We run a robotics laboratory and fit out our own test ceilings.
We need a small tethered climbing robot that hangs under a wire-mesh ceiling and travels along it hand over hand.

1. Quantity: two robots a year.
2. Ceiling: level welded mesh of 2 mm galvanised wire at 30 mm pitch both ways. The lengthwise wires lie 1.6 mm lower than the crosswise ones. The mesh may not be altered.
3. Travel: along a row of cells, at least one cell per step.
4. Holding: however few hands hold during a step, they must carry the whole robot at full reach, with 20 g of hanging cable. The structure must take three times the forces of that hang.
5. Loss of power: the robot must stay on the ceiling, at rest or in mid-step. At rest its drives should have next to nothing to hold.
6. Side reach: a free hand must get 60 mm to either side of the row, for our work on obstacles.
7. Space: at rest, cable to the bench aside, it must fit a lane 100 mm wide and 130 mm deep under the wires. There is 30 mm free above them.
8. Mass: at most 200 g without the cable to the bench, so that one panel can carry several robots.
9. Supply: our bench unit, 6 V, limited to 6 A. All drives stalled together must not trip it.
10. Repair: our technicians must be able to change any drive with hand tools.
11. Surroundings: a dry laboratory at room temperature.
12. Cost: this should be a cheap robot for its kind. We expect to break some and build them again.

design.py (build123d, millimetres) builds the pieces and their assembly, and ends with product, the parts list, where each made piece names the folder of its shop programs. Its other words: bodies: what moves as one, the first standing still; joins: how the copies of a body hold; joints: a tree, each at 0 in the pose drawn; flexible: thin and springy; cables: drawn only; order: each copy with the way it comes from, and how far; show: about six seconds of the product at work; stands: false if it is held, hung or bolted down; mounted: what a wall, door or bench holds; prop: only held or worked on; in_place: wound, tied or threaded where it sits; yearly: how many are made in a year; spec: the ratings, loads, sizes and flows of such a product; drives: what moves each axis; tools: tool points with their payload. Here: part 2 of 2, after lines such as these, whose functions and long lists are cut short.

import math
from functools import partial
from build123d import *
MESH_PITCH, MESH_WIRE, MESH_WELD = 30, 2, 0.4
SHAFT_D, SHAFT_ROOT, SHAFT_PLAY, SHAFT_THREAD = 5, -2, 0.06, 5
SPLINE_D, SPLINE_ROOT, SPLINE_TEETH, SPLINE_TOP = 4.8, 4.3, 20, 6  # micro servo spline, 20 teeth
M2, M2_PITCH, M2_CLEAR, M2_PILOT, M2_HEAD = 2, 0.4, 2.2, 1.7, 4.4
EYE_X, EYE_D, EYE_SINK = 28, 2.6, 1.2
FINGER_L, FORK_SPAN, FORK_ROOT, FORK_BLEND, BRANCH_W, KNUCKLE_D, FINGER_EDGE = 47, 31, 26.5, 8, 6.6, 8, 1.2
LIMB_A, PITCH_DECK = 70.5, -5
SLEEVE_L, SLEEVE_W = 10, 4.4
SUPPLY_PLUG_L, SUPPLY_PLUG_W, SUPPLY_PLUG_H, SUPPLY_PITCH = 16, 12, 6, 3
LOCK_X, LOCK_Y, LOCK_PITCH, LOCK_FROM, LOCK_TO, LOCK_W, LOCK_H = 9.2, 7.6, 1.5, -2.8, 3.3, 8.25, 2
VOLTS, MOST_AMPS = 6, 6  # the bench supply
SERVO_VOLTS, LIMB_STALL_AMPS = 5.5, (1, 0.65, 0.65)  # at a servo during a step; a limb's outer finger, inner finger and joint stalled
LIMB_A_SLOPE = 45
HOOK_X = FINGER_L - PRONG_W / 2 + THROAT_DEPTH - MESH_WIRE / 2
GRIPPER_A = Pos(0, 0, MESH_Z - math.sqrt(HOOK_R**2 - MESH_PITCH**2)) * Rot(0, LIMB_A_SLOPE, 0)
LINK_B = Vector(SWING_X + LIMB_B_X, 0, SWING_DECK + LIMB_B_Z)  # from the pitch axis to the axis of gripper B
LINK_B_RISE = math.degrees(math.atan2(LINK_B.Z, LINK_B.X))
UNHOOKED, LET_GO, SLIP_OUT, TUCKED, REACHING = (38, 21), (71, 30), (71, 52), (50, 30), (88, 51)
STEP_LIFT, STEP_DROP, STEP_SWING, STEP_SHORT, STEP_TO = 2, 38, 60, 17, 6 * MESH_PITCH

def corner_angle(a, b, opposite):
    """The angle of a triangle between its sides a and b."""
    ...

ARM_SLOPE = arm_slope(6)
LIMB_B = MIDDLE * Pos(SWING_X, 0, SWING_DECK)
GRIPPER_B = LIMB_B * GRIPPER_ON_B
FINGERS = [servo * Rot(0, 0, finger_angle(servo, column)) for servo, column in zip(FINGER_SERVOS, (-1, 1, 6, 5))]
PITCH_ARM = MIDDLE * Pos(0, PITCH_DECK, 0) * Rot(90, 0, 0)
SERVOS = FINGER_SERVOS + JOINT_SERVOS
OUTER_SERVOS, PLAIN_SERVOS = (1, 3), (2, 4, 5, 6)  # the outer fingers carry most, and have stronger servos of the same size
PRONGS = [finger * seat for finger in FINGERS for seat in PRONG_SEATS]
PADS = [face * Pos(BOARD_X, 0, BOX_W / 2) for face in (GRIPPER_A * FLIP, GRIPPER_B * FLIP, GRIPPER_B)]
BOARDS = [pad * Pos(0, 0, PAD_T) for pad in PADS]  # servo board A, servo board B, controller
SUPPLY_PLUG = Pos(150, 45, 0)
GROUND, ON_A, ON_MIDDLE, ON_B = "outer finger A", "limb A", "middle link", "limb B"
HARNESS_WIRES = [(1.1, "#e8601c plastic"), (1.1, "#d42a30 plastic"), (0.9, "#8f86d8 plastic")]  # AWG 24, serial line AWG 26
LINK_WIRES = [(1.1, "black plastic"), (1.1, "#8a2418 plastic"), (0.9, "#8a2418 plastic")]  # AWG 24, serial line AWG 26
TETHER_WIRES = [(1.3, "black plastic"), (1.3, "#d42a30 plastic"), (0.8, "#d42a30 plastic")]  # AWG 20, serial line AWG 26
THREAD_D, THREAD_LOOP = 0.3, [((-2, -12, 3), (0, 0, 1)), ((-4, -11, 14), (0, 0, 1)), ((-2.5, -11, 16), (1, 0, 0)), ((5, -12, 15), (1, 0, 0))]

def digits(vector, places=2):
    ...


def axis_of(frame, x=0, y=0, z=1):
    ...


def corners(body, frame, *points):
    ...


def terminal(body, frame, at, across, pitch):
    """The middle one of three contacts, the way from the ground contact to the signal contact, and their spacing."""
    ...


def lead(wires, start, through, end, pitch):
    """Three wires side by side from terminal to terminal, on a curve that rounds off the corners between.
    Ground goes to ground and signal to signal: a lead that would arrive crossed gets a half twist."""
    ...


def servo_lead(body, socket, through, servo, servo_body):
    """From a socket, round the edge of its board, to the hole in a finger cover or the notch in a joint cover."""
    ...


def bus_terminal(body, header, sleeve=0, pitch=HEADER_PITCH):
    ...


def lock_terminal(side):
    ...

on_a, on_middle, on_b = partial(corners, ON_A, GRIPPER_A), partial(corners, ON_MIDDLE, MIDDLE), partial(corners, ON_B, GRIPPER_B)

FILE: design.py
# Supply: one rail of 6 V from a bench supply that is limited to 6 A; its switch cuts all drives, and the hooks then hold by weight.
# All six servos stalled draw 4.5 A, and the farthest keeps 4.9 V (tether and its plugs 0.14 ohm, on to limb A 0.12, a branch 0.25).
# In a step they draw 2 A at 5.5 V. Each processor has its own 3.3 V regulator. Every plug is keyed, and those of the bus latch.
# Tether (ground, supply, serial line; 6.5 A contacts): supply plug to J2 of servo board B. Its tie takes any pull to limb B.
# Link: J1 of servo board B to J2 of the controller board. Harness: J1 of that to J1 of servo board A, 2.3 A stalled, on 3 A
# contacts behind a 2.6 A resettable fuse. Both are wired pin to pin: 1 serial line, 2 supply, 3 ground.
# At the controller the link's plug has a fourth way, without a wire, and is too wide for the harness's socket.
# Servo board A: J3 outer finger A, J4 inner finger A, J5 pitch. Servo board B: J3 outer finger B, J4 inner finger B, J5 swing.
# Each servo holds its own bridge and potentiometer, and has its own 0.75 A resettable fuse; stalled, an outer one draws 1 A,
# the others 0.65 A. The controller's hold button ends the step with both grippers hooked on, where the servos can rest.
# A servo's plug passes the hole in its finger cover, and that of inner finger B the way through limb B.
CABLES = [
    *servo_lead(ON_A, 0, on_a((35.5, -14, 4), (34, -13, 10), (27, -11, 11), (17, -19, 19), (13, -29, 19), (9, -39, 9), (5, -41, 0)), 0, ON_A),
    *servo_lead(ON_A, 1, on_a((38, -14, 4), (38, -14, 10), (37, -4, 10), (35, 7, 9.5), (24, 11, 10), (12, 26, 13), (3, 40, 9)), 1, ON_A),
    *servo_lead(ON_A, 2, on_a((44.5, -14, 3), (44.5, -14, 9.5), (45, -2, 9.5), (46, 12, 9),
                              (54, 13.5, 8.6), (70, 13.5, 9), (84.5, 13.8, 9)), 4, ON_A),
    *servo_lead(ON_B, 3, on_b((34, -14.5, -3), (27, -20, 9), (14, -30, 17), (2, -41, 10)), 2, ON_B),
    *servo_lead(ON_B, 4, on_b((38, -15, -4), (34, -20, 0), *[(EYE_X, y, 0) for y in (-19, -10, 10, 18)],
                              (23, 21, 11), (12, 30, 20), (0, 39, 15)), 3, ON_B),
    *servo_lead(ON_B, 5, on_b((45, -15, -1), (50, -17, 7), (58, -17, 3), (55, -13, -9), (58, -2, -19))
                + on_middle((57, -16, 1), (38, -17, 3)), 5, ON_MIDDLE),
    *lead(HARNESS_WIRES, bus_terminal(ON_A, 0), on_a((49.5, -1, -12.7), (50.5, -7.5, -9.5), (51, -8, -1), (58.5, -6.5, 0), (61.5, -16.5, -1.5))
          + on_middle((-3, -19, -6), (4, -18, -9.5), (13, -17, -8.5), (21, -14, 0), (26, -12.5, 13))
          + on_b((74, 12, 18), (59, 12, 12), (50, LOCK_Y, 11.5)), lock_terminal(1), 1.3),
    *lead(LINK_WIRES, bus_terminal(ON_B, 1), on_b((50.5, -1, -12.7), (53, -10, -9), (53, -12, 3), (52, -LOCK_Y, 11.5)), lock_terminal(-1), 1.2),
    *lead(TETHER_WIRES, bus_terminal(ON_B, 2, SLEEVE_L, 1.3), on_b((58, 8.6, -12.7), (59.5, 8.6, -8), (63, 8.6, -11.2), (66, 8.6, -14.8))
          + corners(ON_B, Location(), (104, -9, 104), (110, -9, 84), (104, -9, 68), (98, -9, 48))
          + corners(GROUND, Location(), (92, -12, 16), (70, -20, 1.5), (45, 10, 1.5), (75, 48, 1.5), (130, 45, 3)),
          terminal(GROUND, SUPPLY_PLUG, (0, 0, SUPPLY_PLUG_H / 2), (0, -1, 0), SUPPLY_PITCH), 1),
    {"d": THREAD_D, "finish": "black fabric",  # the loop of lacing thread on the harness
     "through": [[ON_B, digits((LIMB_B * Pos(at)).position), axis_of(LIMB_B, *way)] for at, way in THREAD_LOOP]},
]


# Product
BEHIND = (0, 0, -1)


def copies(name, *numbers):
    return [f"{name}-{number}" for number in numbers]


def pair_of(name, n):
    return copies(name, 2 * n - 1, 2 * n)


def put(names, frame=None, way=(0, 0, 1), travel=25):
    return {"put": names, **({"from": axis_of(frame, *way), "travel": travel} if frame else {})}


def case_screws(n):
    if n <= len(FINGERS):
        return pair_of("Short case screw", n) + pair_of("Long case screw", n)
    return copies("Long case screw", *range(4 * n - 11, 4 * n - 7))


def servo_part(n, part):
    return f"Outer servo {part}-{OUTER_SERVOS.index(n) + 1}" if n in OUTER_SERVOS else f"Servo {part}-{PLAIN_SERVOS.index(n) + 1}"


def housing_of(n):
    return f"Finger housing-{n}" if n <= 2 else f"Finger housing B-{n - 2}"


def cover_of(n):
    return f"Finger cover-{n}" if n <= len(FINGERS) else f"Joint cover-{n - len(FINGERS)}"


def grommet_of(n):
    return [] if n <= len(FINGERS) else [f"Grommet-{n - len(FINGERS)}"]


def servo_fixed(n):
    return [servo_part(n, "case"), f"Servo gasket-{n}", *grommet_of(n), cover_of(n), *case_screws(n)]


def servo_turning(n):
    return [servo_part(n, "output"), f"Horn-{n}", f"Shaft screw, thread lock-{n}"]


def finger_body(n):
    return [f"Finger-{n}", f"Horn screw-{n}", *pair_of("Prong", n), *pair_of("Prong screw", n), *servo_turning(n)]


def finger_unit(n):
    return [housing_of(n), *pair_of("Link screw", n), *servo_fixed(n)]


def servo_steps(n):
    servo = SERVOS[n - 1]
    return [put([servo_part(n, "case"), servo_part(n, "output")], servo, travel=35),
            *[put([name], servo, BEHIND, 12) for name in (f"Servo gasket-{n}", *grommet_of(n), cover_of(n))],
            put(case_screws(n), servo, BEHIND, 25)]


def finger_unit_steps(n):
    place, prong = FINGERS[n - 1], PRONGS[2 * n - 1]
    finger_steps = [put([f"Finger-{n}"]), put(pair_of("Prong", n), prong, travel=8), put(pair_of("Prong screw", n), prong, BEHIND, 8),
                    put([f"Horn-{n}"], place, BEHIND, 6), put([f"Horn screw-{n}"], place, BEHIND, 8)]
    unit_steps = [put([housing_of(n)]), *servo_steps(n),
                  put([f"@finger {n}"], place, travel=8), put([f"Shaft screw, thread lock-{n}"], place, travel=10)]
    return [{"group": f"finger {n}", "steps": finger_steps}, {"group": f"finger unit {n}", "steps": unit_steps}]


def gripper_steps(*units):
    """Finger unit 4 comes down beside its place, which keeps its prongs clear of the other finger's, and goes onto the block; the others go straight on."""
    def way_in(n):
        servo, gripper = SERVOS[n - 1], (GRIPPER_A, GRIPPER_B)[n > 2]
        return [axis_of(servo, z=-15), axis_of(gripper, z=45)] if n == 4 else [axis_of(servo, z=-45)]

    return [step for n in units for step in ({"put": [f"@finger unit {n}"], "path": way_in(n)},
                                             put(pair_of("Link screw", n), SERVOS[n - 1], BEHIND, 12))]


def servo_board_steps(n, headers, sockets):
    connectors = copies("Bus header", *headers) + copies("Servo socket", *sockets)
    return {"group": f"servo board {n}", "steps": [put([f"Servo board-{n}"]), put(connectors, BOARDS[n - 1], travel=6)]}


def lean(finger):
    """The angle of a finger from upright."""
    return Plane(finger).x_dir.get_angle(Vector(0, 0, 1))


def stance(x, drop, leans, swing=0):
    """The joint angles that put the axis of gripper B at x, lower than that of gripper A by drop, while gripper A holds."""
    span = math.hypot(x, drop)
    dip = math.degrees(math.atan2(drop, x))
    lift = LIMB_A_SLOPE - dip - corner_angle(LIMB_A, span, LINK_B.length)
    tilt = LINK_B_RISE + dip - corner_angle(LINK_B.length, span, LIMB_A) - ARM_SLOPE
    outer, inner = [lean(finger) - angle for finger, angle in zip(FINGERS[2:], leans)]
    return dict(zip(JOINT_NAMES, digits((lift, -lift, outer + tilt, inner - tilt, -tilt - lift, swing), 3)))


def wire_load(on, prong, newtons, way):
    return {"on": on, "newtons": newtons, "way": axis_of(prong, *way), "at": digits((prong * Pos(HOOK_X - FINGER_L, 0, MESH_WIRE / 2)).position)}


def printed(folder):
    return {"folder": folder, "material": "resin", "finish": RESIN}


RESIN = "#d8c3ad translucent plastic"
TRIMMED = "potentiometer, 180 degrees; ears trimmed, bottom plate off"
SERVO = f"micro servo 9 g class, metal gears 250:1, 0.22 N m stall at {SERVO_VOLTS} V, {TRIMMED}"
OUTER_SERVO = f"micro servo 13 g class (as MG92B), metal gears 300:1, 0.32 N m stall at {SERVO_VOLTS} V, {TRIMMED}"
SHAFT_THREADS = [{"male": False, "d": M2, "pitch": M2_PITCH, "from": [0, 0, SPLINE_TOP], "to": [0, 0, SPLINE_TOP - SHAFT_THREAD]}]
DRIVE, OUTER_DRIVE = {"rated": 0.11, "peak": 0.22, "speed": 400}, {"rated": 0.16, "peak": 0.32, "speed": 400}
BOARD_NAMES = ["Servo board-1", "Servo board-2", "Controller board-1"]
LOCK_SOCKETS, LOCK_PLUGS = ["Controller socket-1", "Link socket-1"], ["Controller plug-1", "Link plug-1"]
JOINT_NAMES = ["outer finger A", "inner finger A", "outer finger B", "inner finger B", "pitch", "swing"]
START_X, START_DROP = GRIPPER_B.position.X, GRIPPER_A.position.Z - GRIPPER_B.position.Z
HOOKED = (lean(FINGERS[0]), lean(FINGERS[1]))
ARRIVING = [angle + 3 for angle in HOOKED]  # just clear of the wires, while lifted


def clear(joint, **more):
    pose = {**{name: stance(START_X, START_DROP, LET_GO)[name] for name in JOINT_NAMES[2:4]}, "outer finger A": -LIMB_A_SLOPE, **more}
    return {name: angle for name, angle in pose.items() if name != joint}


def hinge(name, on, moves, frame, span, sense=1, also=None):
    return {"name": name, "type": "hinge", "on": on, "moves": moves, "at": digits(frame.position, 3),
            "axis": axis_of(frame, z=sense), "range": span, "after": clear(name, **(also or {}))}


product = {
    "name": "A ceiling-grid climbing robot",
    "yearly": 2,
    "pieces": {
        "Limb A": printed("limb_a"),
        "Limb B": printed("limb_b"),
        "Swing housing": printed("swing_housing"),
        "Finger housing": printed("finger_housing"),
        "Finger housing B": printed("finger_housing_b"),
        "Finger cover": printed("finger_cover"),
        "Joint cover": printed("joint_cover"),
        "Finger": printed("finger"),
        "Prong": printed("prong"),
        "Pitch arm": {"folder": "pitch_arm", "material": "acetal (POM)", "finish": "white plastic"},
        "Board pad": {"folder": "board_pad", "material": "foam", "finish": "dark grey foam"},
        "Servo gasket": {"folder": "servo_gasket", "material": "silicone", "finish": "#d8c3ad translucent rubber"},  # 30 Shore A
        "Servo board": {"folder": "servo_board", "material": "FR4", "finish": "#1f6a24 plastic"},
        "Controller board": {"folder": "controller_board", "material": "FR4", "finish": "#1f6a24 plastic"},
        "Servo case": {"bought": SERVO, "material": "PA6-GF30", "finish": "black plastic", "grams": 9},
        "Servo output": {"bought": SERVO, "finish": "brass", "grams": 1, "threads": SHAFT_THREADS},
        "Outer servo case": {"bought": OUTER_SERVO, "material": "PA6-GF30", "finish": "black plastic", "grams": 11},
        "Outer servo output": {"bought": OUTER_SERVO, "finish": "brass", "grams": 1, "threads": SHAFT_THREADS},
        "Grommet": {"bought": "lead grommet, as supplied with the servo", "material": "rubber", "finish": "black rubber", "grams": 0.1},
        "Horn": {"bought": "single-arm servo horn, 20-tooth spline", "material": "PA6", "finish": "#d9cfc2 plastic", "grams": 0.2},
        "Short case screw": {"bought": "TAPPING 1.2x18"},
        "Long case screw": {"bought": "TAPPING 1.2x22"},
        "Shaft screw, thread lock": {"bought": "ISO7045 M2x6"},
        "Horn screw": {"bought": "TAPPING 1.6x5", "finish": "blackened steel"},
        "Prong screw": {"bought": "TAPPING 1.6x6", "finish": "blackened steel"},
        "Link screw": {"bought": "TAPPING 2x10"},
        "Bus header": {"bought": "Molex Nano-Fit 105313 right-angle header, 3 ways, keyed, 6.5 A", "finish": "nickel",
                       "grams": 0.5},
        "Bus plug": {"bought": "Molex Nano-Fit 105307 plug, 3 ways, keyed and latched, 6.5 A", "material": "PA6", "finish": "black plastic", "grams": 0.5},
        "Tether plug": {"bought": "Molex Nano-Fit 105307 plug with shrink sleeve, 3 ways, keyed and latched, 6.5 A", "material": "PA6",
                        "finish": "#d08a4a plastic", "grams": 0.6},
        "Tether tie": {"bought": "waxed lacing twine, 0.5 mm", "material": "fabric", "finish": "#a82420 fabric", "flexible": True, "grams": 0.05},
        "Controller socket": {"bought": "Molex Pico-Lock 504050-0391 socket, keyed, 3 A", "finish": "black plastic", "grams": 0.15},
        "Controller plug": {"bought": "Molex Pico-Lock 504051-0301 plug, keyed and latched, 3 A", "finish": "black plastic", "grams": 0.1},
        "Link socket": {"bought": "Molex Pico-Lock 504050-0491 socket, keyed, 3 A", "finish": "black plastic", "grams": 0.18},
        "Link plug": {"bought": "Molex Pico-Lock 504051-0401 plug, keyed and latched, 3 A", "finish": "black plastic", "grams": 0.12},
        "Supply plug": {"bought": "keyed supply plug, 3 ways, 3 mm, 8.5 A", "finish": "black plastic", "grams": 1.5},
        "Servo socket": {"bought": "Molex PicoBlade 53047-0310 socket, 1 A", "finish": "#c98b45 plastic", "grams": 0.1},
        "Servo plug": {"bought": "Molex PicoBlade 51021-0300 plug, 1 A", "finish": "#c98b45 plastic", "grams": 0.1},
        "Tape wrap": {"bought": "PVC insulating tape, 19 mm", "material": "PVC", "finish": "black plastic", "flexible": True, "grams": 1.2},
        "Binding cord": {"bought": "waxed lacing twine, 0.9 mm", "material": "fabric", "finish": "#e6dccb fabric",
                         "flexible": True, "grams": 0.3},
        "Mesh": {"bought": "welded wire mesh, 30 x 30 x 2 mm, galvanised", "material": "mild steel S235",
                 "finish": "zinc steel", "prop": True},
    },
    "bodies": {
        GROUND: ["Mesh-1", "Supply plug-1", *finger_body(1)],
        ON_A: ["Limb A-1", *finger_unit(1), *finger_unit(2), *servo_fixed(5), *copies("Link screw", 9, 10),
               "Board pad-1", "Servo board-1", "Bus header-1", "Bus plug-1",
               *copies("Servo socket", 1, 2, 3), *copies("Servo plug", 1, 2, 3), "Tape wrap-1", "Binding cord-1"],
        "inner finger A": finger_body(2),
        ON_MIDDLE: ["Pitch arm-1", "Link screw-11", "Swing housing-1", *servo_turning(5), *servo_fixed(6)],
        ON_B: ["Limb B-1", "Horn screw-5", *servo_turning(6), *finger_unit(3), *finger_unit(4),
               *copies("Board pad", 2, 3), "Servo board-2", "Controller board-1", *copies("Bus header", 2, 3),
               "Bus plug-2", "Tether plug-1", "Tether tie-1", *LOCK_SOCKETS, *LOCK_PLUGS,
               *copies("Servo socket", 4, 5, 6), *copies("Servo plug", 4, 5, 6)],
        "outer finger B": finger_body(3),
        "inner finger B": finger_body(4),
    },
    "joins": [
        *[[f"Board pad-{n}", limb, "glue"] for n, limb in enumerate(("Limb A-1", "Limb B-1", "Limb B-1"), 1)],
        *[[f"Board pad-{n}", board, "glue"] for n, board in enumerate(BOARD_NAMES, 1)],
        *[[f"Prong-{n}", f"Finger-{(n + 1) // 2}", "glue"] for n in range(1, 9)],
        *[[prong, "Mesh-1", "rests"] for prong in pair_of("Prong", 1)],
        *[[f"Bus header-{n}", BOARD_NAMES[board], "solder"] for n, board in enumerate((0, 1, 1), 1)],
        *[[plug, f"Bus header-{n}", "snap"] for n, plug in enumerate(("Bus plug-1", "Bus plug-2", "Tether plug-1"), 1)],
        ["Tether tie-1", "Limb B-1", "tie"],
        # The small plugs hold by their sprung contacts and latches
        *[[socket, "Controller board-1", "solder"] for socket in LOCK_SOCKETS],
        *[[plug, socket, "press"] for plug, socket in zip(LOCK_PLUGS, LOCK_SOCKETS)],
        *[[f"Servo socket-{n}", f"Servo board-{(n + 2) // 3}", "solder"] for n in range(1, 7)],
        *[[f"Servo plug-{n}", f"Servo socket-{n}", "press"] for n in range(1, 7)],
        ["Tape wrap-1", "Limb A-1", "glue"],
        ["Binding cord-1", "Tape wrap-1", "tie"],
    ],
    "joints": [
        hinge("outer finger A", GROUND, ON_A, FINGERS[0], [-55, 35], -1, {"pitch": -75, "inner finger A": -45}),
        hinge("inner finger A", ON_A, "inner finger A", FINGERS[1], [-45, 45], also={"outer finger A": -55}),
        hinge("pitch", ON_A, ON_MIDDLE, PITCH_ARM, [-75, 45]),
        hinge("swing", ON_MIDDLE, ON_B, LIMB_B, [-90, 90]),
        hinge("outer finger B", ON_B, "outer finger B", FINGERS[2], [-65, 25]),
        hinge("inner finger B", ON_B, "inner finger B", FINGERS[3], [-54, 36]),
    ],
    # Rated is half of stall. Hanging by one gripper at full reach, with the tether and no friction at the wires, its outer finger
    # holds 0.11 N m (0.35 A, 0.7 W in the motor), its inner finger 0.07 and the pitch joint 0.09. On both grippers they hold nothing.
    "drives": [{"joint": name, "by": [servo_part(n, "case"), servo_part(n, "output")], **(OUTER_DRIVE if n in OUTER_SERVOS else DRIVE)}
               for n, name in enumerate(JOINT_NAMES, 1)],
    "tools": [{"on": "Finger-3", "at": digits(PRONGS[4].position), "payload_kg": 0}],
    "cables": CABLES,
    "order": [
        *[group for n in range(1, 5) for group in finger_unit_steps(n)],
        servo_board_steps(1, (1,), (1, 2, 3)),
        servo_board_steps(2, (2, 3), (4, 5, 6)),
        {"group": "controller", "steps": [put(["Controller board-1"]), put(LOCK_SOCKETS, BOARDS[2], travel=6)]},
        {"group": "swing unit", "steps": [put(["Swing housing-1"]), *servo_steps(6)]},
        {"group": "arm", "steps": [
            put(["Pitch arm-1"]), put(["Horn-5"], PITCH_ARM, BEHIND, 5),
            put(["@swing unit"], PITCH_ARM, BEHIND, 12), put(["Link screw-11"], PITCH_ARM, travel=10)]},
        {"group": "limb B", "steps": [
            put(["Limb B-1"]), put(["Horn-6"], LIMB_B, BEHIND, 6), put(["Horn screw-5"], LIMB_B, BEHIND, 8), *gripper_steps(3, 4),
            put(["Board pad-2"], PADS[1], travel=10), put(["@servo board 2"], PADS[1], travel=10),
            put(["Board pad-3"], PADS[2], travel=10), put(["@controller"], PADS[2], travel=10),
            put(copies("Servo plug", 4, 5, 6), PADS[1], travel=8), put(["Bus plug-2", "Tether plug-1"], PADS[1], (1, 0, 0), 8),
            put(["Link plug-1"], PADS[2], (1, 0, 0), 6), {"put": ["Tether tie-1"], "in_place": "tied"}]},
        {"group": "robot", "steps": [
            put(["Limb A-1"]), *servo_steps(5), *gripper_steps(1, 2),
            put(["Link screw-9"], SERVOS[0], BEHIND, 12), put(["Link screw-10"], SERVOS[1], BEHIND, 12),
            put(["Board pad-1"], PADS[0], travel=10), put(["@servo board 1"], PADS[0], travel=10),
            put(copies("Servo plug", 1, 2, 3), PADS[0], travel=8), put(["Bus plug-1"], PADS[0], (1, 0, 0), 7),
            put(["@arm"], PITCH_ARM, travel=35), put(["Shaft screw, thread lock-5"], PITCH_ARM, travel=10),
            put(["@limb B"], LIMB_B, travel=8), put(["Shaft screw, thread lock-6"], LIMB_B, travel=12),
            put(["Controller plug-1"], PADS[2], (1, 0, 0), 6),
            {"put": ["Tape wrap-1"], "in_place": "wound"}, {"put": ["Binding cord-1"], "in_place": "tied"}]},
        put(["Mesh-1"]), put(["@robot"], Location(), BEHIND, 25),
        put(["Supply plug-1"], SUPPLY_PLUG),
    ],
    "show": [
        {"move": stance(START_X + STEP_LIFT, START_DROP - STEP_LIFT / 2, UNHOOKED), "seconds": 0.3},
        {"move": stance(START_X, START_DROP - STEP_LIFT / 2, LET_GO), "seconds": 0.5},
        {"move": stance(START_X, (START_DROP + STEP_DROP) / 2, SLIP_OUT), "seconds": 0.4},
        {"move": stance(START_X - STEP_SHORT, STEP_DROP, SLIP_OUT), "seconds": 0.4},
        {"move": stance(START_X - STEP_SHORT, STEP_DROP, TUCKED, STEP_SWING), "seconds": 0.8},
        {"move": stance(START_X - STEP_SHORT, STEP_DROP, TUCKED, -STEP_SWING), "seconds": 1.2},
        {"move": stance(STEP_TO - STEP_SHORT, STEP_DROP, (REACHING[0], TUCKED[1])), "seconds": 0.8},
        {"move": stance(STEP_TO - STEP_SHORT, STEP_DROP / 2, REACHING), "seconds": 0.4},
        {"move": stance(STEP_TO - STEP_SHORT, 0, REACHING), "seconds": 0.4},
        {"move": stance(STEP_TO, -STEP_LIFT, (REACHING[0], ARRIVING[1])), "seconds": 0.5},
        {"move": stance(STEP_TO, -STEP_LIFT, ARRIVING), "seconds": 0.5},
        {"move": stance(STEP_TO, 0, HOOKED), "seconds": 0.4},
    ],
    "stands": False,
    "mounted": ["Mesh-1"],
    # The loads are three times the hang by one gripper at full reach, with the tether: the inner wire pulls 7 N on each prong
    # along its finger, and the outer wire presses 4 N across each knuckle.
    "spec": {"grams": 160, "volts": VOLTS, "watts": VOLTS * MOST_AMPS,
             "loads": [*[wire_load(f"Prong-{n}", PRONGS[n - 1], 7, (1, 0, 0)) for n in (3, 4)],
                       *[wire_load("Finger-3", PRONGS[n - 1], 4, (0, 0, -1)) for n in (5, 6)]]},
}
